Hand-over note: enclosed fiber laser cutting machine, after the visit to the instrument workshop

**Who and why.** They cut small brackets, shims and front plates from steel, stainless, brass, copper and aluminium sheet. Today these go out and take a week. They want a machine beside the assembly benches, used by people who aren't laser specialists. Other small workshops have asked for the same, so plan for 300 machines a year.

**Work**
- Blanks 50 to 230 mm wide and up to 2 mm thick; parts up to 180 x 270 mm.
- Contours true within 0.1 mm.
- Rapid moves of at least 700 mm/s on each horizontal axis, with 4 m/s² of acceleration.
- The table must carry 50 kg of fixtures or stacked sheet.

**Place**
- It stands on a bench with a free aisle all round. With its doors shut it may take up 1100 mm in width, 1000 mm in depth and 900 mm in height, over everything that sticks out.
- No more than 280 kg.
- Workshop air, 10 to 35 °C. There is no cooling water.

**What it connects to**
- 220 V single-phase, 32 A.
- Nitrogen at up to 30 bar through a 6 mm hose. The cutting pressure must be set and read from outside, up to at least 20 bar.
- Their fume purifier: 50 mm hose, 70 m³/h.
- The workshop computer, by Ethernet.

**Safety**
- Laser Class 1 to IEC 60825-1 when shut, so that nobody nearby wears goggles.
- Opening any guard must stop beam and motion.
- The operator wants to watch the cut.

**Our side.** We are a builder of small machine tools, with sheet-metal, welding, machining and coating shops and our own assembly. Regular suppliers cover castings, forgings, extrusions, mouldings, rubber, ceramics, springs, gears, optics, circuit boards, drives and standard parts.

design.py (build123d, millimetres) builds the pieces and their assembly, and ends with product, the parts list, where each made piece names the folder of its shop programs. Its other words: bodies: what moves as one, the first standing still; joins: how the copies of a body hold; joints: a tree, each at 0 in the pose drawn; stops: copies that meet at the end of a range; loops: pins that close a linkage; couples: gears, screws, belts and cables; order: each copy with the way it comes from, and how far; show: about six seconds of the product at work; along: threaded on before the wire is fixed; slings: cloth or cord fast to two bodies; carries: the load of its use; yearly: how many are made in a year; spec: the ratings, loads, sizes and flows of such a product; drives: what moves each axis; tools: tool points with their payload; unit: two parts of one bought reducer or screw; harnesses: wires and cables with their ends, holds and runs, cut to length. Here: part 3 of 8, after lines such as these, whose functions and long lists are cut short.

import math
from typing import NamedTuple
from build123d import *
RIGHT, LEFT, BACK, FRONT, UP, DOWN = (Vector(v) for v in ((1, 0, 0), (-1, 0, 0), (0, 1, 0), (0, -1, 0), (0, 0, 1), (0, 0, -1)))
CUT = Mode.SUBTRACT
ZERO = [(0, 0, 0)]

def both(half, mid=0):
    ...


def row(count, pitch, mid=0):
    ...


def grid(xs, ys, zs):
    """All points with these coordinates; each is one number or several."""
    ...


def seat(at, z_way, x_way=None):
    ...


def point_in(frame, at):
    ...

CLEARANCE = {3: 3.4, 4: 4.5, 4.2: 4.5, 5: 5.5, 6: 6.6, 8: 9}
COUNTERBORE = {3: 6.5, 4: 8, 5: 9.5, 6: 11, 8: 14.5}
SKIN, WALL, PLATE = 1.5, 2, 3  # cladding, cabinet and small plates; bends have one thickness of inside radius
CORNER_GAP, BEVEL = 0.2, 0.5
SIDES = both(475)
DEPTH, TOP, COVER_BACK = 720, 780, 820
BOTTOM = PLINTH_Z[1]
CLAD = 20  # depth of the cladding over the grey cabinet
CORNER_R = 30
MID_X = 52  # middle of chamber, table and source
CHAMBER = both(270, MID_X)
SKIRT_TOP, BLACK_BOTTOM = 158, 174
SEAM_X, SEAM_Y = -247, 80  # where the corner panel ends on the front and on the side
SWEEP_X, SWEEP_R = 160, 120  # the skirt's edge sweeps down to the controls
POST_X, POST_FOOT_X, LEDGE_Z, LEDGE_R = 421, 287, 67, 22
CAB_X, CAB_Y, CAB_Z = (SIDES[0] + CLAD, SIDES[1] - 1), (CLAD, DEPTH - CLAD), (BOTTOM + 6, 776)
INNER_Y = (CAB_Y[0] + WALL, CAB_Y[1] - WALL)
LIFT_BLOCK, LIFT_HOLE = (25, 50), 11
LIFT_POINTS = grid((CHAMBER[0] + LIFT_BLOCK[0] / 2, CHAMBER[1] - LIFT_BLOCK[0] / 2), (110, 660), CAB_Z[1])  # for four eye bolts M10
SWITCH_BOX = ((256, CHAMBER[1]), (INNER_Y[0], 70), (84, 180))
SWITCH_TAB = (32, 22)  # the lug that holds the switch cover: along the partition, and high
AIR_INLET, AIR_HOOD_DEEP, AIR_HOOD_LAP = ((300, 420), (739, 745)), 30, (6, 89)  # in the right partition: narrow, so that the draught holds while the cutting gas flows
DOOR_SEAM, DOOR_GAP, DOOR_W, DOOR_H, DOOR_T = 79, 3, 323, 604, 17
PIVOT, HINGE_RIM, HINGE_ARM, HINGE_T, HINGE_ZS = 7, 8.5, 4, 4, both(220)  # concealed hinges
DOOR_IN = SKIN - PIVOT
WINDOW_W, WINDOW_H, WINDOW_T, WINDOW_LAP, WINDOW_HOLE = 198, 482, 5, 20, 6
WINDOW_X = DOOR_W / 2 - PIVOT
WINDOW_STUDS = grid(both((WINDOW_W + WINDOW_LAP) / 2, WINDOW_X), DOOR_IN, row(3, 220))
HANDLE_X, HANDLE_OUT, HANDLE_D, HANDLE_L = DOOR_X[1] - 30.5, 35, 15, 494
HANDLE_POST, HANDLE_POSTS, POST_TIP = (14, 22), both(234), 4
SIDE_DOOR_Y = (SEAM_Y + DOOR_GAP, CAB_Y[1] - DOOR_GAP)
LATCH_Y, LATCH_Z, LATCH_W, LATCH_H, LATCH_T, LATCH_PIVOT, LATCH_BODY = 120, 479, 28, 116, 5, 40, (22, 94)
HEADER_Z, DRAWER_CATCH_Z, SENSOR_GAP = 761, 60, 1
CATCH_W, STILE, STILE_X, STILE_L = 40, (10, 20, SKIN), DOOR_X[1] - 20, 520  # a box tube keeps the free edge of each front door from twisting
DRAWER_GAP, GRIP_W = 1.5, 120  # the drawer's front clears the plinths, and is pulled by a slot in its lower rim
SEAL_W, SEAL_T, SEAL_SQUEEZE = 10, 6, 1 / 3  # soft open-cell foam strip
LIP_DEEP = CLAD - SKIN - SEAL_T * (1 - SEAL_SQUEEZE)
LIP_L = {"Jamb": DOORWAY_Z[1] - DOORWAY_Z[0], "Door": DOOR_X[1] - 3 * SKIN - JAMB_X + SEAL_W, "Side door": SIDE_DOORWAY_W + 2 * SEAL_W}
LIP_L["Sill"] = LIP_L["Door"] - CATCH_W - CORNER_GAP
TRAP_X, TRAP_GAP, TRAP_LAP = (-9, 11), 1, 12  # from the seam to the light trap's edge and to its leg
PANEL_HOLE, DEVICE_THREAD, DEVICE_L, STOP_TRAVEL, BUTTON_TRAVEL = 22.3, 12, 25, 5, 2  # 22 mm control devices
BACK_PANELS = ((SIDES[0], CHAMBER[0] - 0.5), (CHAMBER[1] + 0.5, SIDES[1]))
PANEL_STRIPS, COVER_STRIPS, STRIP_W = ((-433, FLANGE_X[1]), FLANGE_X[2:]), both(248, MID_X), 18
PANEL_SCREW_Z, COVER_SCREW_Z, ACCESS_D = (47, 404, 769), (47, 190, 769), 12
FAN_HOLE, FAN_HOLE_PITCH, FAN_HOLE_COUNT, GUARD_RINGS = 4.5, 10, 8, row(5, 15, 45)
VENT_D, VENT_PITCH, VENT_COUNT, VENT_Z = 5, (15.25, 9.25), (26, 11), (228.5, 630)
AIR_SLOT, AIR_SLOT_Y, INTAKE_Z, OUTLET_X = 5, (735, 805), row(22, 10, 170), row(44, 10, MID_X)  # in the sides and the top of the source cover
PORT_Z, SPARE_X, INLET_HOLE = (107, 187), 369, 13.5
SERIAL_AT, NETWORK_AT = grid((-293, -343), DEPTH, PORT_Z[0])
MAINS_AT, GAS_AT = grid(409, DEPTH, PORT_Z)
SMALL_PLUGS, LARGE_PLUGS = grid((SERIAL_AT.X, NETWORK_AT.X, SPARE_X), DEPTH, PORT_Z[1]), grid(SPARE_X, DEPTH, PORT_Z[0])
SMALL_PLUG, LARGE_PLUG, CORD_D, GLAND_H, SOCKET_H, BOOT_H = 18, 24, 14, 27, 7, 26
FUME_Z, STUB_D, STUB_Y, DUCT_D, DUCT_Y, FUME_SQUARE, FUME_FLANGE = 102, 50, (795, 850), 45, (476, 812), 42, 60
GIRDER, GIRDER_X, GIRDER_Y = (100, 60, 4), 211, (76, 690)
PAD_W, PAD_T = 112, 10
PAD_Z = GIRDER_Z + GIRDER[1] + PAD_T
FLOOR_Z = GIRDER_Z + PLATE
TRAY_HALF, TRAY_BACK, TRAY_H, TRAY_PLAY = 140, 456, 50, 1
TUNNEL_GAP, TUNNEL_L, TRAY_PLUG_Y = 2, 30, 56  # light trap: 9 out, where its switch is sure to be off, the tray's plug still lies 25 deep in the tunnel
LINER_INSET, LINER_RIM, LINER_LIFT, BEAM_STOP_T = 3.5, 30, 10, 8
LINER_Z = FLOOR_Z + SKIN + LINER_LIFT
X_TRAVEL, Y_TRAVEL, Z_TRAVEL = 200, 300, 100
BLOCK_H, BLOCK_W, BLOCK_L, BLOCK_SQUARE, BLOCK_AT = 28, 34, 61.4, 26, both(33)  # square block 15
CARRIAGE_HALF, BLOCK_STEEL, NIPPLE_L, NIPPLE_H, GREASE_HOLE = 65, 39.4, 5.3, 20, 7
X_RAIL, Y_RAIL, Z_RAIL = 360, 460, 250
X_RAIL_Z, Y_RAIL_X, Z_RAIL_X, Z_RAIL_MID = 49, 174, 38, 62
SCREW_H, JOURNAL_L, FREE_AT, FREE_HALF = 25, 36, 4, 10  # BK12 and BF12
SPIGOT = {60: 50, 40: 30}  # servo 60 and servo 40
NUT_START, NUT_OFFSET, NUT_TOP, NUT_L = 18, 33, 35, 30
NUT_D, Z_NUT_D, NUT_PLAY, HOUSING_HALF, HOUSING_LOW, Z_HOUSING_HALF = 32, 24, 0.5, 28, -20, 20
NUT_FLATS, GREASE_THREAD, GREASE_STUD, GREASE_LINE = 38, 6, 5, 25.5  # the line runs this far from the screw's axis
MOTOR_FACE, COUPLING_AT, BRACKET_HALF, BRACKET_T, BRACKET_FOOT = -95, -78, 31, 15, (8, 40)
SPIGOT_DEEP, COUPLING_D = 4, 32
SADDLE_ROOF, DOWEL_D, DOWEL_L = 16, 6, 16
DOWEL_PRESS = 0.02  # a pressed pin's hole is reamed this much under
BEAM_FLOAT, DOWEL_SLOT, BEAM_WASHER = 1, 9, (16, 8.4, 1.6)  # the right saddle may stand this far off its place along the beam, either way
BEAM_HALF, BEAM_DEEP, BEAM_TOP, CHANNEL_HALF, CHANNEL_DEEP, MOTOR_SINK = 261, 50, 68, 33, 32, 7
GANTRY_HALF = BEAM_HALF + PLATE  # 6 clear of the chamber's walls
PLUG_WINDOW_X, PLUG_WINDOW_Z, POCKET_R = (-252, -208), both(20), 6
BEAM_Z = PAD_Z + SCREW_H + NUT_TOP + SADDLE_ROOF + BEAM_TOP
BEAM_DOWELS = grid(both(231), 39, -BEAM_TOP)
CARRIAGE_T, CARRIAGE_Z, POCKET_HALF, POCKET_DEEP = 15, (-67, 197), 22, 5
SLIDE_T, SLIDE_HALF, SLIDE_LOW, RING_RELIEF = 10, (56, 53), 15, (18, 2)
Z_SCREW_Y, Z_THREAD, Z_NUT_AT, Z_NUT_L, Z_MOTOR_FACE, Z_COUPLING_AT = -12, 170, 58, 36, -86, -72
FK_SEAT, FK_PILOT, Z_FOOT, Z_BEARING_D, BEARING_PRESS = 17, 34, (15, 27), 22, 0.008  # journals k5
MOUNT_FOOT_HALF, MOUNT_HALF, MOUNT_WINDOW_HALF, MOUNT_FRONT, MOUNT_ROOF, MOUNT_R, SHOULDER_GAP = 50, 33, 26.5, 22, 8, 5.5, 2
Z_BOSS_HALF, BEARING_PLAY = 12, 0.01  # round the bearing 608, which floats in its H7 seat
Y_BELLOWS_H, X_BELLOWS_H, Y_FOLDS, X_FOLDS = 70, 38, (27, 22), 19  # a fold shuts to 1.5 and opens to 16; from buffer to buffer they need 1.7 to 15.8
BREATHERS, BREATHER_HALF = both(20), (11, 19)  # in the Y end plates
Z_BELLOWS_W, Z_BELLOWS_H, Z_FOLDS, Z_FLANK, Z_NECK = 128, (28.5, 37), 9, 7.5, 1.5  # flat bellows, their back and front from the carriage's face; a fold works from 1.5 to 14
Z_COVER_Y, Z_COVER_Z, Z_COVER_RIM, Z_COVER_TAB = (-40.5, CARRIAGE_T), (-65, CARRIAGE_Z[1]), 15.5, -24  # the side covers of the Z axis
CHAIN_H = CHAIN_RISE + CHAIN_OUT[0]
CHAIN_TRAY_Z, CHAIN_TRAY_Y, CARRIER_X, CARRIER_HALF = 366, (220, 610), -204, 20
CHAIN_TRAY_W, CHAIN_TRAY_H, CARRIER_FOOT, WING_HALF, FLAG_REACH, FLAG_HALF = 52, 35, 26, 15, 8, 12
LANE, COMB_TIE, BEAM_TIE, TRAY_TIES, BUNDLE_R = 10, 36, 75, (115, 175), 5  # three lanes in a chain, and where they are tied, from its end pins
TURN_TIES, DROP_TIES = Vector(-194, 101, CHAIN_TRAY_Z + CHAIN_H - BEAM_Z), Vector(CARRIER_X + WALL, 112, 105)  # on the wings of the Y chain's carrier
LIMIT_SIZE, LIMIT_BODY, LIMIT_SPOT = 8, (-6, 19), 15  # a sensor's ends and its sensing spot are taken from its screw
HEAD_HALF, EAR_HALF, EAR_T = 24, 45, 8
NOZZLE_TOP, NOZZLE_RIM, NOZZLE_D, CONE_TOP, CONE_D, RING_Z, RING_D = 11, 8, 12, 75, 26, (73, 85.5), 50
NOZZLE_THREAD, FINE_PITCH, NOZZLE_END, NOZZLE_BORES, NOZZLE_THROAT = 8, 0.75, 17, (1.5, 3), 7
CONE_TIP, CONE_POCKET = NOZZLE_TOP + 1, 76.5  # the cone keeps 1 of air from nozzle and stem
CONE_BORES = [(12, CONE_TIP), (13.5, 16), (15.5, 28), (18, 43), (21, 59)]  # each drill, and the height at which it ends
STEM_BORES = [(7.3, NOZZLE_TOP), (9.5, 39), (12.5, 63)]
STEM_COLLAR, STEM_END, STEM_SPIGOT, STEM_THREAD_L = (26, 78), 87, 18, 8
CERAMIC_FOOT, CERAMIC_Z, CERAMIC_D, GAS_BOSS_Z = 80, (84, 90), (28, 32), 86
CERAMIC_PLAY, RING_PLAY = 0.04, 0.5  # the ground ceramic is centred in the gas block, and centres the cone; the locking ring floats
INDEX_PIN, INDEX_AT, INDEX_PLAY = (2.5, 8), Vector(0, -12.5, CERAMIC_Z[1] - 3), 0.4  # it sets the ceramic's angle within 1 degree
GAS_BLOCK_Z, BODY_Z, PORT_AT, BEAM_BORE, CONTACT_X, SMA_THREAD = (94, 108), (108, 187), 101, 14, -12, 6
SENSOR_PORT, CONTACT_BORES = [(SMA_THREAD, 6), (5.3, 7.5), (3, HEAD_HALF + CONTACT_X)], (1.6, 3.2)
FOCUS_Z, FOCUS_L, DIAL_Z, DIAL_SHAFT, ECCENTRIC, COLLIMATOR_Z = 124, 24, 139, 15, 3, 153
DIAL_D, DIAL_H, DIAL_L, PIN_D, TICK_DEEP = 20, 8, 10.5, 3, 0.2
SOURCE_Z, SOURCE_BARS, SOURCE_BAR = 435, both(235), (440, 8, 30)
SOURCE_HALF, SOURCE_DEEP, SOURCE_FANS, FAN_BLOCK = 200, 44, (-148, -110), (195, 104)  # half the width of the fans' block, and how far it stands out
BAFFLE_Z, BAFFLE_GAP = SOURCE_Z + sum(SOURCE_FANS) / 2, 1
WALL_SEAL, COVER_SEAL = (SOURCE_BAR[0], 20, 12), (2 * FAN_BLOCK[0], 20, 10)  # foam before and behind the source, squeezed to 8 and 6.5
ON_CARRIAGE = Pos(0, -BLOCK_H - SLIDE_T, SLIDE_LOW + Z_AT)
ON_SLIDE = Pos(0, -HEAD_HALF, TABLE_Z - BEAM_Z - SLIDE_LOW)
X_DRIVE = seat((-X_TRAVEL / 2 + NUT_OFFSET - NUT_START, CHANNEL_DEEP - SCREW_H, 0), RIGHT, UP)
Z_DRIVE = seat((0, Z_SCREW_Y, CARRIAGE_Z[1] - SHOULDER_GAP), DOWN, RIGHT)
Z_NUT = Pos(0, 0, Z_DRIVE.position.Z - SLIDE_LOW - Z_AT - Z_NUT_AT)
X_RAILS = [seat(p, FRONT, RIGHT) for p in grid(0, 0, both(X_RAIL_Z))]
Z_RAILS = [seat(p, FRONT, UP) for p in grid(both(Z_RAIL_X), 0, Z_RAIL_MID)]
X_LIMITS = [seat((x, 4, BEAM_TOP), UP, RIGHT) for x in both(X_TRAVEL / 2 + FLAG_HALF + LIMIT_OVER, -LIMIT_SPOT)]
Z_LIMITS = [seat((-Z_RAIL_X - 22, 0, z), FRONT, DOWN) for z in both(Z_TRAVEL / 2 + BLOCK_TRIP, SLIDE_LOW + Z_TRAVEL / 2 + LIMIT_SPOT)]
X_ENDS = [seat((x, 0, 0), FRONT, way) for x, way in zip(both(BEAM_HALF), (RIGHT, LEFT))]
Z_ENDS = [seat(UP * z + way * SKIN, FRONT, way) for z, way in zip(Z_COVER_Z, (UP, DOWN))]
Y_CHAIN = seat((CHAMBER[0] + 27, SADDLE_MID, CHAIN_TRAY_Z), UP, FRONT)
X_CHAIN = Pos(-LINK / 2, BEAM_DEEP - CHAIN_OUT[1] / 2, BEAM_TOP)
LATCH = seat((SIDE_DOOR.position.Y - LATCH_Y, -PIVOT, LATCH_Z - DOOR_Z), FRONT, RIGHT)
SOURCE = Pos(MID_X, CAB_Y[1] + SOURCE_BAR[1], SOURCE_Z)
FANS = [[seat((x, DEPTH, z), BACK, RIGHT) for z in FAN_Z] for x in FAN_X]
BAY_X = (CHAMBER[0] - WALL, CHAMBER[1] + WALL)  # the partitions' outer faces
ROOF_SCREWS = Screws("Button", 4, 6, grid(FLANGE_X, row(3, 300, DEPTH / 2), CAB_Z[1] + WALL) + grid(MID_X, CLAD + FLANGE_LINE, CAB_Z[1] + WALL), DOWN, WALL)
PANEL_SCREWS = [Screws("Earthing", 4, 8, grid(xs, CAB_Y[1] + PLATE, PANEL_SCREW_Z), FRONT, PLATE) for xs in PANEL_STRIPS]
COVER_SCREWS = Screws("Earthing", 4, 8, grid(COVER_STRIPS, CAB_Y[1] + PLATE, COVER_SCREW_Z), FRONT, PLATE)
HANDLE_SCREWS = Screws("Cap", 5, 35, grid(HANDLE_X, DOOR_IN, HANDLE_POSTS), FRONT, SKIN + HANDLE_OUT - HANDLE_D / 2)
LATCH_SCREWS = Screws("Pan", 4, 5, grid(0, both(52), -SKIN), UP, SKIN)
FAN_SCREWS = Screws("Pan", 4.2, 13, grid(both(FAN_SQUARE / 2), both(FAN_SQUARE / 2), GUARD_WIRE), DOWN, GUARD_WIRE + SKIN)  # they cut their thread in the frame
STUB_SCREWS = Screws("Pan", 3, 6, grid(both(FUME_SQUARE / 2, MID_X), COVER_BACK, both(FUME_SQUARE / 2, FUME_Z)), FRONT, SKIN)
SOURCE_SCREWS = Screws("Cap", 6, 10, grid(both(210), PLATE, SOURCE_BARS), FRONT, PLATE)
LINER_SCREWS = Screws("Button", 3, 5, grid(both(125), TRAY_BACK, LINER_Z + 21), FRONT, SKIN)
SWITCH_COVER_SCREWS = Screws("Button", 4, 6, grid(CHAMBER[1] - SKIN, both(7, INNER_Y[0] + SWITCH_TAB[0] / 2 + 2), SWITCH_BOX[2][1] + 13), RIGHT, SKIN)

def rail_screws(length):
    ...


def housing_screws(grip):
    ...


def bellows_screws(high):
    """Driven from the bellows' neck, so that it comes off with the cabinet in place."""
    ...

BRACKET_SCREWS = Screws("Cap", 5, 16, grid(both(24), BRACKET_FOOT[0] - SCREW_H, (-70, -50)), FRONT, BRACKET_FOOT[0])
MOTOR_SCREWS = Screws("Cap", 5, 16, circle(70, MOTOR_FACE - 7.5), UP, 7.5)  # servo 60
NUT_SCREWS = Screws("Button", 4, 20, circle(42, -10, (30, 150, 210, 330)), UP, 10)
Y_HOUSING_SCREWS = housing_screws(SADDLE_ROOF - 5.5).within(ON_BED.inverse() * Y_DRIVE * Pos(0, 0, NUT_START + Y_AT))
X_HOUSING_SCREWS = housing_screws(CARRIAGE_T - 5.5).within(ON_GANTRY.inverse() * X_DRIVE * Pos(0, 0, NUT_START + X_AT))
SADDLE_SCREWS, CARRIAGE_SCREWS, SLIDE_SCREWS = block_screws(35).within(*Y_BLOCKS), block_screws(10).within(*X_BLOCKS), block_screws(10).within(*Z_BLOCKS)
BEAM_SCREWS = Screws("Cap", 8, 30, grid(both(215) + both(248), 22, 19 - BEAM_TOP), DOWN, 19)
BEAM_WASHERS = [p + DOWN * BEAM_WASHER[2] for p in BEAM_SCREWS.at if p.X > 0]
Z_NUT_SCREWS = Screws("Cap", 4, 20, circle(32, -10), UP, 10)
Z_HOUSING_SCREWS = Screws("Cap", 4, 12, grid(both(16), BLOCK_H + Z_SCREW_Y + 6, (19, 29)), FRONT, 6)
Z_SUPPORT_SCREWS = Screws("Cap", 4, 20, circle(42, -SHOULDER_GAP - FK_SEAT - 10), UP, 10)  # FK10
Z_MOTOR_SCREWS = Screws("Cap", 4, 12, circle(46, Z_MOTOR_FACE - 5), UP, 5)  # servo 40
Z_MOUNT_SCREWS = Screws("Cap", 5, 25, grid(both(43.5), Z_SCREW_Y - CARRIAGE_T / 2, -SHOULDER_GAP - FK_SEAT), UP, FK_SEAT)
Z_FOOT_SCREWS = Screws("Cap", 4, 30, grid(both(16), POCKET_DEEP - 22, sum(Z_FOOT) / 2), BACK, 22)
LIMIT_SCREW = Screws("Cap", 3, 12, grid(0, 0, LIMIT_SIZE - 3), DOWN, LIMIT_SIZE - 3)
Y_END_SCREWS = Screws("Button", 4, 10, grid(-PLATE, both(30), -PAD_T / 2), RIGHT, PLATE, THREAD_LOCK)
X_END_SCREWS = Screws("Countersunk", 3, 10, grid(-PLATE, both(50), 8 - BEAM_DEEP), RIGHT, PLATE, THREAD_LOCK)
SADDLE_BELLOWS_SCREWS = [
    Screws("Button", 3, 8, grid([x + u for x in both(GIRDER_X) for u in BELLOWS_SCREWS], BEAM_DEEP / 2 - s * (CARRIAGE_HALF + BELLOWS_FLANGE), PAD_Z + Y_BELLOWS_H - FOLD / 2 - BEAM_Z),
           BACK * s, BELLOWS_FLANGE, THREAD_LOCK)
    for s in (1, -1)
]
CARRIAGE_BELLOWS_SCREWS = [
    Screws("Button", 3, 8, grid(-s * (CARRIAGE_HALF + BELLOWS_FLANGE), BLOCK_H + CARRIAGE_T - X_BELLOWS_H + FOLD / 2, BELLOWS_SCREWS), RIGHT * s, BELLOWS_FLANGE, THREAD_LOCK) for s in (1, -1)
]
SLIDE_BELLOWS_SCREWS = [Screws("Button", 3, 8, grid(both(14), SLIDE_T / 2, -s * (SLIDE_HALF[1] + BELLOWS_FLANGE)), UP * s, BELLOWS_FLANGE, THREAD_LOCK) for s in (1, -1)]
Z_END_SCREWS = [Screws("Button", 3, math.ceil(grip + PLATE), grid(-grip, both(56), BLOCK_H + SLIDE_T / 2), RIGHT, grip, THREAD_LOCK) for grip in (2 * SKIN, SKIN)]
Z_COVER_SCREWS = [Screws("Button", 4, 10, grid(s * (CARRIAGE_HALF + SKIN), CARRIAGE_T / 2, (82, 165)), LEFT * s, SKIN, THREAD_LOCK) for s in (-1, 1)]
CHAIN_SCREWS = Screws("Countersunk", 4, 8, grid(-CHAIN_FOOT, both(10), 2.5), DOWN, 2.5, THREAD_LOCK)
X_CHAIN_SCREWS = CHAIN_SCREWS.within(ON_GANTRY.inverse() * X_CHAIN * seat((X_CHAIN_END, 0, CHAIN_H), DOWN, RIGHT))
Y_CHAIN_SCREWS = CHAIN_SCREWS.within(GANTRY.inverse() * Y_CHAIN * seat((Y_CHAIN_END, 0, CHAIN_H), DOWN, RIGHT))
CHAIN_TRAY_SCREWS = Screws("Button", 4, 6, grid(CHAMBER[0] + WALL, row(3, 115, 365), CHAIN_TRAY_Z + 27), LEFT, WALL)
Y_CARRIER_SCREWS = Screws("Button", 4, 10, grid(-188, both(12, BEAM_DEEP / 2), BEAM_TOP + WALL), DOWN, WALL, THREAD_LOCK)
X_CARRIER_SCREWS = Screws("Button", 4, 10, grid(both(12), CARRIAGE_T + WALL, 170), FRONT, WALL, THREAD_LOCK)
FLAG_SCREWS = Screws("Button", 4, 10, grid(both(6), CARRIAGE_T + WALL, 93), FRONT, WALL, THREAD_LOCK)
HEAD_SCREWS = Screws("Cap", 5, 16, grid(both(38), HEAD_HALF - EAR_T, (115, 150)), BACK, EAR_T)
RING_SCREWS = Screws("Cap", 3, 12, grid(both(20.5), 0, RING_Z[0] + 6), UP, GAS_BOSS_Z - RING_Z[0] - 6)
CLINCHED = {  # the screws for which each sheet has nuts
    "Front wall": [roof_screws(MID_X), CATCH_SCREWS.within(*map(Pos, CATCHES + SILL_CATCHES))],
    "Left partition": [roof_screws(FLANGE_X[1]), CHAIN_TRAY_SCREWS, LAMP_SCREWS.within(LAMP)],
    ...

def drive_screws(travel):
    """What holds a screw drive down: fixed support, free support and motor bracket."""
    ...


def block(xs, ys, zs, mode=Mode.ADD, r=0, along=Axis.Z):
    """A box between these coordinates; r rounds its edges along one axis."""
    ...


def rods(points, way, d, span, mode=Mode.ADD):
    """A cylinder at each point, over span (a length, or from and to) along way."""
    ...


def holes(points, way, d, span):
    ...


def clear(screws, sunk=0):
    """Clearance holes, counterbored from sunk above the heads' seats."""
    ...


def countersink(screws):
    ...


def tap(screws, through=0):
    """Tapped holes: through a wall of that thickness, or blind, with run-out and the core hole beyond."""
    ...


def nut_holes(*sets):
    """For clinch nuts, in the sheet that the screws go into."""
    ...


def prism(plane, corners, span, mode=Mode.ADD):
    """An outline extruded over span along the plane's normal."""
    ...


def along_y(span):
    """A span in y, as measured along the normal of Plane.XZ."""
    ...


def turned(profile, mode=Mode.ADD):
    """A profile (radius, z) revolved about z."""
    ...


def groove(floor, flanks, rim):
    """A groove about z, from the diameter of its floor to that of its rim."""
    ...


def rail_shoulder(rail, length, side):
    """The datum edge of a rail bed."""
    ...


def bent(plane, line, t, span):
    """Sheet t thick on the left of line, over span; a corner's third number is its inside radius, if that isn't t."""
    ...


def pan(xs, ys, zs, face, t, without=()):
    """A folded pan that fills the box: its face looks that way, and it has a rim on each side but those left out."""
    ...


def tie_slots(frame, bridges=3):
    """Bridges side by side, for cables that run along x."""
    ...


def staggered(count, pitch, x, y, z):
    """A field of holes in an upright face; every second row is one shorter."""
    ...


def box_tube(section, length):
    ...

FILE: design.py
def make_switch_cover():
    """Keeps the fumes off the backs of the controls. It lifts out through the doorway, and leaves their nuts and plugs free."""
    (_, x), (y, _), (_, z) = SWITCH_BOX
    long, high = SWITCH_TAB
    with BuildPart() as cover:
        pan(*SWITCH_BOX, BACK, SKIN, without=[RIGHT, DOWN])
        block((x - 3 * SKIN, x), (y, y + long + SKIN), (z - SKIN, z), CUT)
        bent(Plane.XZ, [(x - 3 * SKIN, z - SKIN), (x, z - SKIN), (x, z + high)], SKIN, along_y((y, y + long)))
        clear(SWITCH_COVER_SCREWS)
    return cover.part


def make_switch_shelf():
    """The switch cover stands on it."""
    xs, ys, (z, _) = SWITCH_BOX
    with BuildPart() as shelf:
        prism(Plane.XY, [(xs[1], ys[0]), (xs[1], ys[1] + BEVEL), (xs[0] - SKIN, ys[1] + BEVEL, PLATE), (xs[0] - SKIN, ys[0])], (z - SKIN, z))
    return shelf.part


def make_drawer_tunnel():
    """Behind the drawer's opening, round the tray's plug."""
    (left, right), foot, top = both(TRAY_HALF + TUNNEL_GAP, MID_X), FLOOR_Z + TRAY_PLAY, FLOOR_Z + TRAY_H + TUNNEL_GAP
    with BuildPart() as tunnel:
        bent(Plane.XZ, [(left, foot), (left, top), (right, top), (right, foot)], SKIN, along_y((INNER_Y[0], INNER_Y[0] + TUNNEL_L)))
    return tunnel.part


def make_air_hood():
    """In the gas bay, over the chamber's only air inlet: open below, it stops light and sparks."""
    (front, back), (low, high) = AIR_INLET
    lap, skirt = AIR_HOOD_LAP
    with BuildPart() as hood:
        pan((BAY_X[1], BAY_X[1] + AIR_HOOD_DEEP), (front - lap, back + lap), (low - skirt, high + lap), RIGHT, SKIN, without=[DOWN])
    return hood.part


def make_source_bar():
    long, thick, high = SOURCE_BAR
    with BuildPart() as bar:
        block(both(long / 2), (-thick, 0), both(high / 2))
        tap(SOURCE_SCREWS.within(Pos(0, 0, SOURCE_BARS[0])), through=thick)
    return bar.part


def make_roof():
    with BuildPart() as roof:
        block(CAB_X, CAB_Y, (CAB_Z[1], CAB_Z[1] + WALL), r=1)
        clear(ROOF_SCREWS)
        holes(LIFT_POINTS, UP, LIFT_HOLE, WALL)
    return roof.part


# ---------------------------------------------------------------- cladding
def corner_wrap(x_end, y_end, zs):
    """Sheet round the front left corner, returned to the cabinet at both ends."""
    with BuildPart() as wrap:
        bent(Plane.XY, [(CAB_X[0], y_end), (SIDES[0], y_end), (SIDES[0], 0, CORNER_R - SKIN), (x_end, 0), (x_end, CLAD)], SKIN, zs)
    return wrap.part


def corner_cap(x_end, y_end):
    """The ledge that is welded into a wrap's end and ground flush."""
    x0, x1, y1 = SIDES[0] + SKIN, x_end - SKIN, y_end - SKIN
    with BuildPart() as cap:
        prism(Plane.XY, [(CAB_X[0], y1), (x0, y1, SKIN), (x0, SKIN, CORNER_R - SKIN), (x1, SKIN, SKIN), (x1, CLAD), (CAB_X[0], CLAD)], (0, SKIN))
    return cap.part


def make_corner_panel():
    return corner_wrap(SEAM_X - DOOR_GAP / 2, SEAM_Y, (BLACK_BOTTOM, TOP))


def make_corner_cap():
    return corner_cap(SEAM_X - DOOR_GAP / 2, SEAM_Y)


def make_left_skirt():
    return corner_wrap(SEAM_X - 0.5, CAB_Y[1] - 1, (BOTTOM, SKIRT_TOP))


def make_skirt_cap():
    return corner_cap(SEAM_X - 0.5, CAB_Y[1] - 1)


def make_right_post():
    with BuildPart() as post:
        pan((POST_FOOT_X + 0.5, SIDES[1]), (0, CLAD), (BOTTOM, TOP), FRONT, SKIN)
        block((0, POST_X), (0, CLAD), (LEDGE_Z, TOP + 2 * LEDGE_R), CUT, r=LEDGE_R, along=Axis.Y)
    return post.part


def make_post_rim():
    """Closes the post's inner edge, round the controls."""
    with BuildPart() as rim:
        bent(Plane.XZ, [(POST_X, TOP - 2 * SKIN), (POST_X, LEDGE_Z, LEDGE_R), (POST_FOOT_X + 0.5 + 2 * SKIN, LEDGE_Z)], SKIN, along_y((SKIN, CLAD)))
    return rim.part


def sweep_z(x):
    """Height of the skirt's falling edge."""
    return SKIRT_TOP + (LEDGE_Z - SKIRT_TOP) * (x - SWEEP_X) / (POST_FOOT_X - SWEEP_X)


def make_drawer_front():
    with BuildPart() as front:
        pan((SEAM_X + 0.5, POST_FOOT_X - 0.5), (0, CLAD), (BOTTOM + DRAWER_GAP, SKIRT_TOP), FRONT, SKIN, without=[UP])
        block(both(GRIP_W / 2, MID_X), (3 * SKIN, 2 * CLAD), both(CLAD, BOTTOM), CUT, r=5)  # finger slot
        prism(Plane.XZ, [(0, SKIRT_TOP), (SWEEP_X, SKIRT_TOP, SWEEP_R), (POST_FOOT_X, LEDGE_Z), (POST_FOOT_X, TOP), (0, TOP)], along_y((0, CLAD)), CUT)
        block((POST_FOOT_X - 0.5 - 2 * SKIN, POST_FOOT_X), (0, CLAD), (LEDGE_Z, TOP), CUT)
    return front.part


def make_drawer_rim():
    start, end = SEAM_X + 0.5 + 2 * SKIN, POST_FOOT_X - 0.5 - 2 * SKIN
    with BuildPart() as rim:
        bent(Plane.XZ, [(end, sweep_z(end)), (SWEEP_X, SKIRT_TOP, SWEEP_R - SKIN), (start, SKIRT_TOP)], SKIN, along_y((SKIN, CLAD)))
    return rim.part


def make_tray_plug():
    """Boxes in the tray's front end, so that it fills the drawer tunnel."""
    floor, top = FLOOR_Z + SKIN, FLOOR_Z + TRAY_H
    with BuildPart() as plug:
        bent(Plane.YZ, [(TRAY_PLUG_Y, floor), (TRAY_PLUG_Y, top), (2 * SKIN, top)], SKIN, both(TRAY_HALF - SKIN))
        chamfer(plug.edges().filter_by(Axis.Y).group_by(Axis.Z)[0], SKIN)
    return plug.part


def make_tray_liner():
    """Bare plate that carries the beam stop over an air gap: it stands on its front rim, and its rear rim is screwed to the tray's back."""
    front, back = TRAY_PLUG_Y + LINER_INSET + PLATE, TRAY_BACK - SKIN
    with BuildPart() as liner:
        bent(Plane.YZ, [(front, FLOOR_Z + SKIN), (front, LINER_Z), (back, LINER_Z), (back, LINER_Z + LINER_RIM)], PLATE, both(TRAY_HALF - LINER_INSET))
        tap(LINER_SCREWS, through=PLATE)
    return liner.part


def make_beam_stop():
    """Graphite takes the spent beam and the melt: it spreads the heat and doesn't melt. It lies in the tray, and is turned over or renewed."""
    with BuildPart() as stop:
        block(both(TRAY_HALF - LINER_INSET), (TRAY_PLUG_Y + LINER_INSET, TRAY_BACK - SKIN - 2 * PLATE), (LINER_Z + PLATE, LINER_Z + PLATE + BEAM_STOP_T))
    return stop.part


def make_scrap_tray():
    with BuildPart() as tray:
        pan(both(TRAY_HALF), (SKIN, TRAY_BACK), (FLOOR_Z, FLOOR_Z + TRAY_H), DOWN, SKIN)
        clear(LINER_SCREWS)
    return tray.part


def back_panel(side):
    pan(BACK_PANELS[side], (CAB_Y[1], DEPTH), (BOTTOM, TOP), BACK, SKIN)
    holes(PANEL_SCREWS[side].at, BACK, ACCESS_D, CLAD)
    lattices = [row(count, FAN_HOLE_PITCH) for count in (FAN_HOLE_COUNT, FAN_HOLE_COUNT - 1)]
    field = [p for us in lattices for p in grid(us, us, 0) if min((p - screw).length for screw in FAN_SCREWS.at) > FAN_HOLE]
    for fan in FANS[side]:
        holes([point_in(fan, p) for p in field], FRONT, FAN_HOLE, SKIN)
        clear(FAN_SCREWS.within(fan))
    holes(SMALL_PLUGS, FRONT, SMALL_PLUG, SKIN)


def make_data_panel():
    with BuildPart() as panel:
        back_panel(0)
        holes([SERIAL_AT, NETWORK_AT], FRONT, PANEL_HOLE, SKIN)
    return panel.part


def make_supply_panel():
    with BuildPart() as panel:
        back_panel(1)
        holes([MAINS_AT], FRONT, PANEL_HOLE, SKIN)
        holes([GAS_AT], FRONT, INLET_HOLE, SKIN)
        holes(LARGE_PLUGS, FRONT, LARGE_PLUG, SKIN)
    return panel.part


def make_source_cover():
    with BuildPart() as cover:
        pan(CHAMBER, (CAB_Y[1], COVER_BACK), (BOTTOM, TOP), BACK, SKIN)
        holes(COVER_SCREWS.at, BACK, ACCESS_D, COVER_BACK - CAB_Y[1])
        holes(grid(MID_X, COVER_BACK, FUME_Z), FRONT, STUB_D + 1, SKIN)
        clear(STUB_SCREWS)
        holes([p for z in VENT_Z for p in staggered(VENT_COUNT, VENT_PITCH, MID_X, COVER_BACK, z)], FRONT, VENT_D, SKIN)
        for z in INTAKE_Z:  # with the holes, 210 cm2 each way for 335 m3/h, which 2.8 kW warm by 25 K
            block(CHAMBER, AIR_SLOT_Y, both(AIR_SLOT / 2, z), CUT, r=2, along=Axis.X)
        for x in OUTLET_X:
            block(both(AIR_SLOT / 2, x), AIR_SLOT_Y, (TOP - SKIN, TOP), CUT, r=2)
    return cover.part


def make_air_baffle():
    """Follows the source's side. With the foam before and behind the source, it keeps the warm air from falling back to the fans."""
    wall, cover, side, y = CAB_Y[1] + BAFFLE_GAP, COVER_BACK - SKIN, CHAMBER[1] - MID_X - SKIN, SOURCE.position.Y
    with BuildPart() as baffle:
        prism(Plane.XY, [(FAN_BLOCK[0] + BAFFLE_GAP, wall), (side, wall), (side, cover, 2), (FAN_BLOCK[0] + BAFFLE_GAP, cover)], both(SKIN / 2))
        for half, deep in ((SOURCE_BAR[0] / 2, PLATE), (SOURCE_HALF, SOURCE_DEEP)):
            block((0, half + BAFFLE_GAP), (wall, y + deep + BAFFLE_GAP), both(SKIN), CUT)
        block(both(STRIP_W / 2 + BAFFLE_GAP, COVER_STRIPS[1] - MID_X), (wall, wall + PLATE), both(SKIN), CUT)
    return baffle.part

def make_wall_seal():
    return foam_strip(*WALL_SEAL)


def make_cover_seal():
    return foam_strip(*COVER_SEAL)


def make_fixing_strip():
    """Welded between the rims of a rear cover; its screws are reached through the cover's face."""
    with BuildPart() as strip:
        block(both(STRIP_W / 2), (0, PLATE), (BOTTOM + SKIN, TOP - SKIN))
        holes(grid(0, 0, sorted({*PANEL_SCREW_Z, *COVER_SCREW_Z})), BACK, CLEARANCE[4], PLATE)
    return strip.part


# ---------------------------------------------------------------- doors
def door_pan(width):
    """The rim on the hinge side is short: it swings behind the pins."""
    pan((-PIVOT, width - PIVOT), (-PIVOT, DOOR_T - PIVOT), both(DOOR_H / 2), FRONT, SKIN)
    block((-PIVOT, DOOR_IN), (HINGE_RIM - PIVOT, DOOR_T), both(DOOR_H / 2), CUT)


def make_front_door():
    with BuildPart() as door:
        door_pan(DOOR_W)
        block(both(WINDOW_W / 2, WINDOW_X), (-PIVOT, DOOR_IN), both(WINDOW_H / 2), CUT, r=1, along=Axis.Y)
        clear(HANDLE_SCREWS)
    return door.part


def make_door_stile():
    return box_tube(STILE, STILE_L)


def make_side_door():
    at = LATCH.position
    with BuildPart() as door:
        door_pan(SIDE_DOOR_Y[1] - SIDE_DOOR_Y[0])
        block(both(LATCH_BODY[0] / 2 + 0.25, at.X), (-PIVOT, DOOR_IN), both(LATCH_BODY[1] / 2 + 0.25, at.Z), CUT)
        clear(LATCH_SCREWS.within(LATCH))
    return door.part


def window_plate(y, t, hole):
    block(both(WINDOW_W / 2 + WINDOW_LAP, WINDOW_X), (y, y + t), both(WINDOW_H / 2 + WINDOW_LAP), r=4, along=Axis.Y)
    holes(WINDOW_STUDS, BACK, hole, DOOR_T)


def make_window():
    """Dyed acrylic, optical density 7 at 1080 nm; wide holes let it grow."""
    with BuildPart() as pane:
        window_plate(DOOR_IN, WINDOW_T, WINDOW_HOLE)
    return pane.part


def make_window_frame():
    with BuildPart() as frame:
        window_plate(DOOR_IN + WINDOW_T, SKIN, CLEARANCE[3])
        block(both(WINDOW_W / 2 + 1, WINDOW_X), both(DOOR_T), both(WINDOW_H / 2 + 1), CUT, r=2, along=Axis.Y)
    return frame.part


def make_light_trap():
    """On the left door, behind the gap between the two: the right door's foam shuts on its leg, and its tongues lap over sill and header."""
    leg, half = TRAP_X[1] - SKIN / 2, LIP_L["Jamb"] / 2
    with BuildPart() as strip:
        bent(Plane.XY, [(TRAP_X[0], 0), (leg, 0), (leg, CLAD - LIP_DEEP - DOOR_T)], SKIN, both(half - TRAP_GAP))
        block(both(DOOR_GAP / 2 + 3 * SKIN - TRAP_GAP), (0, SKIN), both(half + TRAP_LAP), r=2, along=Axis.Y)
    return strip.part


def make_handle_bar():
    with BuildPart() as bar:
        rods(ZERO, UP, HANDLE_D, both(HANDLE_L / 2))
        chamfer(bar.edges().filter_by(GeomType.CIRCLE), BEVEL)
        tap(HANDLE_SCREWS.within(Pos(-HANDLE_X, PIVOT + HANDLE_OUT, 0)))
    return bar.part


def make_handle_post():
    with BuildPart() as post:
        block(both(HANDLE_POST[0] / 2), (POST_TIP, HANDLE_OUT), both(HANDLE_POST[1] / 2))
        holes(ZERO, UP, HANDLE_D, both(HANDLE_POST[1]))
        holes(ZERO, BACK, CLEARANCE[5], HANDLE_OUT)
    return post.part


def doorway_lip(length):
    """An angle along a doorway's edge: its leg stops stray light, and the door's foam shuts on its flange."""
    with BuildPart() as lip:
        bent(Plane.YZ, [(SEAL_W, LIP_DEEP), (0, LIP_DEEP), (0, 0)], SKIN, both(length / 2))
    return lip.part


def make_jamb_lip():
    return doorway_lip(LIP_L["Jamb"])


def make_door_lip():
    return doorway_lip(LIP_L["Door"])


def make_sill_lip():
    return doorway_lip(LIP_L["Sill"])


def make_side_door_lip():
    return doorway_lip(LIP_L["Side door"])


def foam_strip(length, wide=SEAL_W, thick=SEAL_T):
    """Drawn free: what shuts on it squeezes it."""
    with BuildPart() as strip:
        block(both(length / 2), (0, wide), (-thick, 0))
    return strip.part


def make_jamb_seal():
    return foam_strip(LIP_L["Jamb"])


def make_door_seal():
    return foam_strip(LIP_L["Door"])


def make_sill_seal():
    return foam_strip(LIP_L["Sill"])


def make_side_door_seal():
    return foam_strip(LIP_L["Side door"])


# ---------------------------------------------------------------- gantry, carriage and slide
def saddle(side):
    """Square block 15 table."""
    ys = both(CARRIAGE_HALF, BEAM_DEEP / 2)
    block((side * (GIRDER_X - PAD_W / 2), side * GANTRY_HALF), ys, (-BEAM_TOP - SADDLE_ROOF, -BEAM_TOP))
    block(both(BLOCK_W / 2 + 2, side * Y_RAIL_X), ys, (PAD_Z + BLOCK_H - BEAM_Z, -BEAM_TOP))
    clear(SADDLE_SCREWS, sunk=SADDLE_ROOF + 2)
    tap(BEAM_SCREWS, through=SADDLE_ROOF)
    holes(BEAM_DOWELS, DOWN, DOWEL_D - DOWEL_PRESS, SADDLE_ROOF)
    for screws in SADDLE_BELLOWS_SCREWS:
        tap(screws)


def make_left_saddle():
    with BuildPart() as part:
        saddle(-1)
        clear(Y_HOUSING_SCREWS, sunk=SADDLE_ROOF)
    return part.part


def make_right_saddle():
    with BuildPart() as part:
        saddle(1)
    return part.part


def make_cross_beam():
    """An extruded channel: the rails lie on its lips, screw and motor between them."""
    motor_end = X_DRIVE.position.X + MOTOR_FACE + BRACKET_T
    with BuildPart() as beam:
        block(both(BEAM_HALF), (0, BEAM_DEEP), both(BEAM_TOP))
        rail_shoulder(X_RAILS[1], 2 * BEAM_HALF, -1)
        block(both(BEAM_HALF), (0, CHANNEL_DEEP), both(CHANNEL_HALF), CUT)
        block((-BEAM_HALF - 10, motor_end + 4), (0, CHANNEL_DEEP + MOTOR_SINK), both(CHANNEL_HALF), CUT, r=POCKET_R, along=Axis.Y)  # the motor lies in here
        block(PLUG_WINDOW_X, (0, BEAM_DEEP), PLUG_WINDOW_Z, CUT, r=POCKET_R, along=Axis.Y)  # its plugs
        clear(BEAM_SCREWS, sunk=2 * BEAM_TOP)
        holes(BEAM_WASHERS, DOWN, BEAM_SCREWS.d + 2 * BEAM_FLOAT, BEAM_TOP)
        holes(BEAM_WASHERS, UP, BEAM_WASHER[0] + 2 * BEAM_FLOAT, 2 * BEAM_TOP)
        holes(BEAM_DOWELS[:1], UP, DOWEL_D + DOWEL_PRESS, DOWEL_L / 2 + 1)  # the beam is swung square about this pin, and then tightened from above
        with BuildSketch(Plane(BEAM_DOWELS[1])):
            SlotOverall(DOWEL_SLOT, DOWEL_D + 2 * DOWEL_PRESS)
        extrude(amount=DOWEL_L / 2 + 1, mode=CUT)
        for screws in drive_screws(X_TRAVEL):
            tap(screws.within(X_DRIVE))
        for screws in (rail_screws(X_RAIL).within(*X_RAILS), LIMIT_SCREW.within(*X_LIMITS), CHAIN_SCREWS.within(X_CHAIN), Y_CARRIER_SCREWS):
            tap(screws)
        for end in X_ENDS:
            tap(X_END_SCREWS.within(end))
    return beam.part


def make_motor_bracket():
    """Servo 60 input."""
    back = MOTOR_FACE + BRACKET_T
    with BuildPart() as bracket:
        block(both(BRACKET_HALF), both(BRACKET_HALF), (MOTOR_FACE, back))
        block(both(BRACKET_HALF), (-SCREW_H, BRACKET_FOOT[0] - SCREW_H), (back, back + BRACKET_FOOT[1]))
        holes(ZERO, UP, SPIGOT[60], (MOTOR_FACE, MOTOR_FACE + SPIGOT_DEEP))
        holes(ZERO, UP, COUPLING_D + 1, (MOTOR_FACE, back))
        tap(MOTOR_SCREWS)
        clear(BRACKET_SCREWS)
    return bracket.part


def make_nut_housing():
    with BuildPart() as housing:
        block(both(HOUSING_HALF), (HOUSING_LOW, NUT_TOP), (0, NUT_L))
        holes(ZERO, UP, NUT_D + NUT_PLAY, NUT_L)
        holes(grid(0, GREASE_LINE, 0), UP, GREASE_HOLE, NUT_L)
        tap(NUT_SCREWS)
        tap(housing_screws(X_HOUSING_SCREWS.grip))
    return housing.part


def make_x_carriage():
    with BuildPart() as carriage:
        block(both(CARRIAGE_HALF), (0, CARRIAGE_T), CARRIAGE_Z)
        rail_shoulder(Z_RAILS[0], Z_RAIL, -1)
        block(both(POCKET_HALF), (0, POCKET_DEEP), (0, CARRIAGE_Z[1] + 10), CUT, r=POCKET_R, along=Axis.Y)  # the Z nut runs in here
        clear(CARRIAGE_SCREWS, sunk=CARRIAGE_T)
        clear(X_HOUSING_SCREWS, sunk=CARRIAGE_T)
        for screws in (rail_screws(Z_RAIL).within(*Z_RAILS), LIMIT_SCREW.within(*Z_LIMITS), Z_FOOT_SCREWS, X_CARRIER_SCREWS, FLAG_SCREWS):
            tap(screws, through=CARRIAGE_T)
        for screws in (Z_MOUNT_SCREWS.within(Z_DRIVE), *CARRIAGE_BELLOWS_SCREWS, *Z_COVER_SCREWS):
            tap(screws)
    return carriage.part


def make_z_motor_mount():
    """FK10 mount below, servo 40 input above, the coupling in the window between."""
    ys, foot = (Z_SCREW_Y - CARRIAGE_T, MOUNT_FRONT), -SHOULDER_GAP - FK_SEAT
    side = [(MOUNT_FOOT_HALF, -SHOULDER_GAP), (MOUNT_FOOT_HALF, foot), (MOUNT_HALF, foot, MOUNT_R), (MOUNT_HALF, Z_MOTOR_FACE)]
    with BuildPart() as mount:
        prism(Plane.XZ, side + [(-x, *rest) for x, *rest in side[::-1]], along_y(ys))
        block(both(MOUNT_WINDOW_HALF), ys, (Z_MOTOR_FACE + MOUNT_ROOF, foot), CUT, r=MOUNT_R, along=Axis.Y)
        holes(ZERO, UP, FK_PILOT, (foot, 0))
        holes(ZERO, UP, SPIGOT[40], (Z_MOTOR_FACE, foot))
        tap(Z_SUPPORT_SCREWS, through=FK_SEAT)
        tap(Z_MOTOR_SCREWS, through=MOUNT_ROOF)
        clear(Z_MOUNT_SCREWS)
    return mount.part


def make_z_bearing_block():
    """Housing seat 608, a sliding fit: the FK10 alone locates the screw."""
    axis = grid(0, Z_SCREW_Y, 0)
    with BuildPart() as foot:
        block(both(Z_HOUSING_HALF), (Z_FOOT_SCREWS.at[0].Y, POCKET_DEEP), Z_FOOT)
        block(both(Z_BOSS_HALF), (2 - BLOCK_H, POCKET_DEEP), Z_FOOT)
        holes(axis, UP, Z_BEARING_D, Z_FOOT)
        clear(Z_FOOT_SCREWS)
    return foot.part


def make_z_nut_housing():
    with BuildPart() as housing:
        block(both(Z_HOUSING_HALF), both(BLOCK_H + Z_SCREW_Y), (0, Z_NUT_L))
        holes(ZERO, UP, Z_NUT_D + NUT_PLAY, Z_NUT_L)
        tap(Z_NUT_SCREWS)
        tap(Z_HOUSING_SCREWS)
    return housing.part


def make_z_slide():
    with BuildPart() as slide:
        block(both(SLIDE_HALF[0]), (0, SLIDE_T), both(SLIDE_HALF[1]), r=4, along=Axis.Y)
        block(both(RING_RELIEF[0] / 2), (0, RING_RELIEF[1]), (-2 * CARRIAGE_HALF, ON_SLIDE.position.Z + GAS_BLOCK_Z[0]), CUT, r=POCKET_R, along=Axis.Y)  # the locking ring comes off down here
        clear(SLIDE_SCREWS, sunk=SLIDE_T)
        clear(Z_HOUSING_SCREWS.within(ON_CARRIAGE.inverse() * Z_DRIVE * Z_NUT), sunk=SLIDE_T)
        tap(HEAD_SCREWS.within(ON_SLIDE), through=SLIDE_T)
        for screws in SLIDE_BELLOWS_SCREWS:
            tap(screws)
    return slide.part


def make_right_z_cover():
    """Shuts the side of the Z axis: its front rim guides the bellows, and its tabs hold their ends."""
    xs = (CARRIAGE_HALF + SKIN - Z_COVER_RIM, CARRIAGE_HALF + SKIN)
    x_bellows = BLOCK_H + CARRIAGE_T - X_BELLOWS_H
    with BuildPart() as cover:
        pan(xs, (Z_COVER_Y[0], Z_COVER_TAB), Z_COVER_Z, RIGHT, SKIN, without=[BACK])
        low, high, step = Z_COVER_Z[0] + 3 * SKIN, Z_COVER_Z[1] - 3 * SKIN, BEAM_TOP + 2
        web = [(Z_COVER_TAB, low), (x_bellows - 1, low, 2), (x_bellows - 1, step, 1), (Z_COVER_Y[1], step, 2), (Z_COVER_Y[1], high, 2), (Z_COVER_TAB, high)]
        prism(Plane.YZ, web, (CARRIAGE_HALF, xs[1]))
        clear(Z_COVER_SCREWS[1])
        for screws, end in zip(Z_END_SCREWS, Z_ENDS):
            clear(screws.within(end))
    return cover.part


def make_left_z_cover():
    with BuildPart() as cover:
        add(make_right_z_cover())
        mirror(about=Plane.YZ, mode=Mode.REPLACE)
    return cover.part


def make_spatter_plate():
    """Shuts the Z axis from below; a grease gun reaches the lower blocks through its two large holes."""
    with BuildPart() as plate:
        block(both(CARRIAGE_HALF), (-Z_BELLOWS_H[1], -CORNER_GAP), (Z_COVER_Z[0] - SKIN, Z_COVER_Z[0]), r=2)
        holes(grid(both(Z_RAIL_X), -NIPPLE_H, Z_COVER_Z[0]), DOWN, GREASE_HOLE, SKIN)
        clear(Z_END_SCREWS[0].within(Z_ENDS[0]))
    return plate.part


def make_y_end_plate():
    with BuildPart() as plate:
        block((-PLATE, 0), both(PAD_W / 2), (-PAD_T, Y_BELLOWS_H), r=2, along=Axis.X)
        for y in BREATHERS:
            block((-PLATE, 0), both(BREATHER_HALF[0], y), both(BREATHER_HALF[1], SCREW_H), CUT, r=8, along=Axis.X)  # the bellows breathe, and the leads pass
        clear(Y_END_SCREWS)
        tap(bellows_screws(Y_BELLOWS_H), through=PLATE)
    return plate.part


def make_x_end_plate():
    with BuildPart() as plate:
        block((-PLATE, 0), both(BEAM_TOP), (-BEAM_DEEP, X_BELLOWS_H), r=2, along=Axis.X)
        countersink(X_END_SCREWS)
        tap(bellows_screws(X_BELLOWS_H), through=PLATE)
    return plate.part


def make_chain_tray():
    x, z = CHAMBER[0], CHAIN_TRAY_Z - WALL
    with BuildPart() as tray:
        bent(Plane.XZ, [(x, z + CHAIN_TRAY_H), (x, z), (x + CHAIN_TRAY_W, z)], WALL, along_y(CHAIN_TRAY_Y))
        clear(CHAIN_TRAY_SCREWS)
        nut_holes(*CLINCHED["Chain tray"])
        for back in TRAY_TIES:
            tie_slots(Y_CHAIN * Pos(-back, 0, 0))
    return tray.part


def make_y_chain_carrier():
    """Behind the beam, one wing holds the lines that turn to the X chain, the other those that drop to the X motor."""
    top, ys = TURN_TIES.Z, both(CARRIER_HALF, BEAM_DEEP / 2)
    root, tip, back = CARRIER_X - 3 * WALL, TURN_TIES.X + LANE, TURN_TIES.Y + 2.5 * LANE
    with BuildPart() as carrier:
        bent(Plane.XZ, [(-GANTRY_HALF, top), (CARRIER_X, top), (CARRIER_X, BEAM_TOP), (CARRIER_X + CARRIER_FOOT, BEAM_TOP)], WALL, along_y(ys))
        prism(Plane.XY, [(-GANTRY_HALF, ys[1]), (root, ys[1]), (root, back - 5 * LANE, 5), (tip, back - 5 * LANE, 5), (tip, back, 5), (-GANTRY_HALF, back, 50)], (top, top + WALL))
        low, high = both(WING_HALF, DROP_TIES.Z)
        prism(Plane.YZ, [(ys[1], low), (back, low, 5), (back, high, 5), (ys[1], high)], (CARRIER_X, DROP_TIES.X))
        tie_slots(Pos(TURN_TIES))
        tie_slots(seat(DROP_TIES, RIGHT, DOWN), 1)
        clear(Y_CARRIER_SCREWS)
        nut_holes(Y_CHAIN_SCREWS)
    return carrier.part


def carriage_angle(z, reach, half, screws):
    """An angle on the carriage's back, reaching over the beam."""
    seat_z, tip = screws.at[0].Z, CARRIAGE_T + BLOCK_H + reach
    hanging = [(CARRIAGE_T, seat_z + 8), (CARRIAGE_T, z), (tip, z)]
    standing = [(tip, z + WALL), (CARRIAGE_T, z + WALL), (CARRIAGE_T, seat_z - 8)]
    bent(Plane.YZ, hanging if seat_z > z else standing, WALL, both(half))
    clear(screws)


def make_x_chain_carrier():
    with BuildPart() as carrier:
        carriage_angle(BEAM_TOP + CHAIN_H, BEAM_DEEP, CARRIER_HALF, X_CARRIER_SCREWS)
        nut_holes(X_CHAIN_SCREWS)
    return carrier.part


def make_x_limit_flag():
    with BuildPart() as flag:
        carriage_angle(BEAM_TOP + LIMIT_SIZE + SENSOR_GAP, FLAG_REACH, FLAG_HALF, FLAG_SCREWS)
    return flag.part


# ---------------------------------------------------------------- cutting head
def drill_point(d, next_d):
    """The length of a 118 degree cone between two bores."""
    return (d - next_d) / 2 / math.tan(math.radians(59))


def drilled_steps(bores, top):
    """The profile of a bore from the top down, where each drill's point leads into the next smaller one."""
    profile = [(bores[0][0] / 2, bores[0][1])]
    for (small, _), (d, z) in zip(bores, bores[1:]):
        profile += [(small / 2, z - drill_point(d, small)), (d / 2, z)]
    return [(bores[-1][0] / 2, top)] + profile[::-1]


def tube_lead_in(d):
    return [(d / 2 - BEVEL, 0), (d / 2, 2 * BEVEL)]


NOZZLE_TIP = [(1.25, 0), (2.5, NOZZLE_RIM), (NOZZLE_D / 2, NOZZLE_RIM), (NOZZLE_D / 2, NOZZLE_TOP)]
NOZZLE_STUD = [(NOZZLE_THREAD / 2, NOZZLE_TOP), (NOZZLE_THREAD / 2, NOZZLE_END - 0.6), (NOZZLE_THREAD / 2 - 0.6, NOZZLE_END)]
NOZZLE_RELIEF = (NOZZLE_THREAD - 1.2, (NOZZLE_TOP, NOZZLE_TOP + 1.5))
CONE_SIDE = [(6.8, CONE_TIP), (7.5, CONE_TIP + 1), (11, 55), (CONE_D / 2, 65), (CONE_D / 2, CONE_TOP), (CERAMIC_D[1] / 2, CONE_TOP), (CERAMIC_D[1] / 2, CERAMIC_Z[0])]
CONE_SEAT = [(CERAMIC_D[0] / 2, CERAMIC_Z[0]), (CERAMIC_D[0] / 2, CONE_POCKET)]
STEM_SIDE = [(5, NOZZLE_TOP), (5, 34), (5.75, 37), (5.75, 57), (7.25, 61), (7.25, STEM_COLLAR[1]), (STEM_COLLAR[0] / 2, STEM_COLLAR[1]), (STEM_COLLAR[0] / 2, CERAMIC_FOOT)]
STEM_NECK = [(STEM_SPIGOT / 2, CERAMIC_FOOT), (STEM_SPIGOT / 2, STEM_END - BEVEL), (STEM_SPIGOT / 2 - BEVEL, STEM_END)]
RING_BORES = [d + RING_PLAY for d in (CONE_D, CERAMIC_D[1])]
DIAL_TICKS = [[Vector(0, r, DIAL_H).rotate(Axis.Z, math.degrees(math.asin(step / ECCENTRIC))) for r in (5.5, 8.5)] for step in range(-ECCENTRIC, ECCENTRIC + 1)]
DIAL_INDEX = [grid(0, -HEAD_HALF, both(1.5, DIAL_Z + DIAL_D / 2 + 2.5))]


def make_nozzle():
    """The knurled rim is turned by hand onto the thread M8 x 0.75."""
    mouth, throat = NOZZLE_BORES
    with BuildPart() as nozzle:
        turned(NOZZLE_TIP + NOZZLE_STUD + [(throat / 2, NOZZLE_END), (throat / 2, NOZZLE_THROAT), (mouth / 2, NOZZLE_THROAT - drill_point(throat, mouth)), (mouth / 2, 0)])
        groove(*NOZZLE_RELIEF, NOZZLE_THREAD)
    return nozzle.part


def make_sensor_cone():
    """The earthed shield of the height sensor: only the nozzle looks out of it. Its flange, and the locking ring's seats, are left bare of anodising."""
    with BuildPart() as cone:
        turned(CONE_SIDE + CONE_SEAT + drilled_steps(CONE_BORES, CONE_POCKET))
    return cone.part


def make_nozzle_stem():
    """Hangs free in the cone, and leads beam and gas down to the nozzle and the height signal up from it."""
    with BuildPart() as stem:
        turned(STEM_SIDE + STEM_NECK + drilled_steps(STEM_BORES, STEM_END))
        holes(ZERO, UP, NOZZLE_THREAD, NOZZLE_TOP + STEM_THREAD_L)
    return stem.part


def make_ceramic_ring():
    """Insulates the stem from head and cone; its probe carries the signal. It seats only with the index pin in its hole."""
    with BuildPart() as ring:
        rods(ZERO, UP, CERAMIC_D[0] - CERAMIC_PLAY, (CERAMIC_FOOT, CERAMIC_Z[0]))
        rods(ZERO, UP, CERAMIC_D[1] - CERAMIC_PLAY, CERAMIC_Z)
        holes(ZERO, UP, STEM_SPIGOT + 0.3, STEM_END + 0.5)
        holes(ZERO, UP, BEAM_BORE, CERAMIC_Z[1])
        holes(grid(CONTACT_X, 0, CERAMIC_Z[1]), DOWN, CONTACT_BORES[0], CERAMIC_Z[1] - CERAMIC_FOOT)
        holes(grid(CONTACT_X, 0, CERAMIC_Z[1]), DOWN, CONTACT_BORES[1], 1.5)
        holes([INDEX_AT + DOWN * 0.5], UP, INDEX_PIN[0] + INDEX_PLAY, INDEX_PIN[1])
    return ring.part


def make_locking_ring():
    """Two screws in its rim draw the cone onto the ceramic ring, and that into the gas block."""
    with BuildPart() as ring:
        rods(ZERO, UP, RING_D, RING_Z)
        chamfer(ring.edges().filter_by(GeomType.CIRCLE), BEVEL)
        holes(ZERO, UP, RING_BORES[0], RING_Z)
        holes(ZERO, UP, RING_BORES[1], (CONE_TOP, RING_Z[1]))
        clear(RING_SCREWS, sunk=RING_D)
        for at in RING_SCREWS.at:
            block((at.X, 2 * at.X), both(COUNTERBORE[RING_SCREWS.d] / 2), (RING_Z[0], at.Z), CUT)
    return ring.part
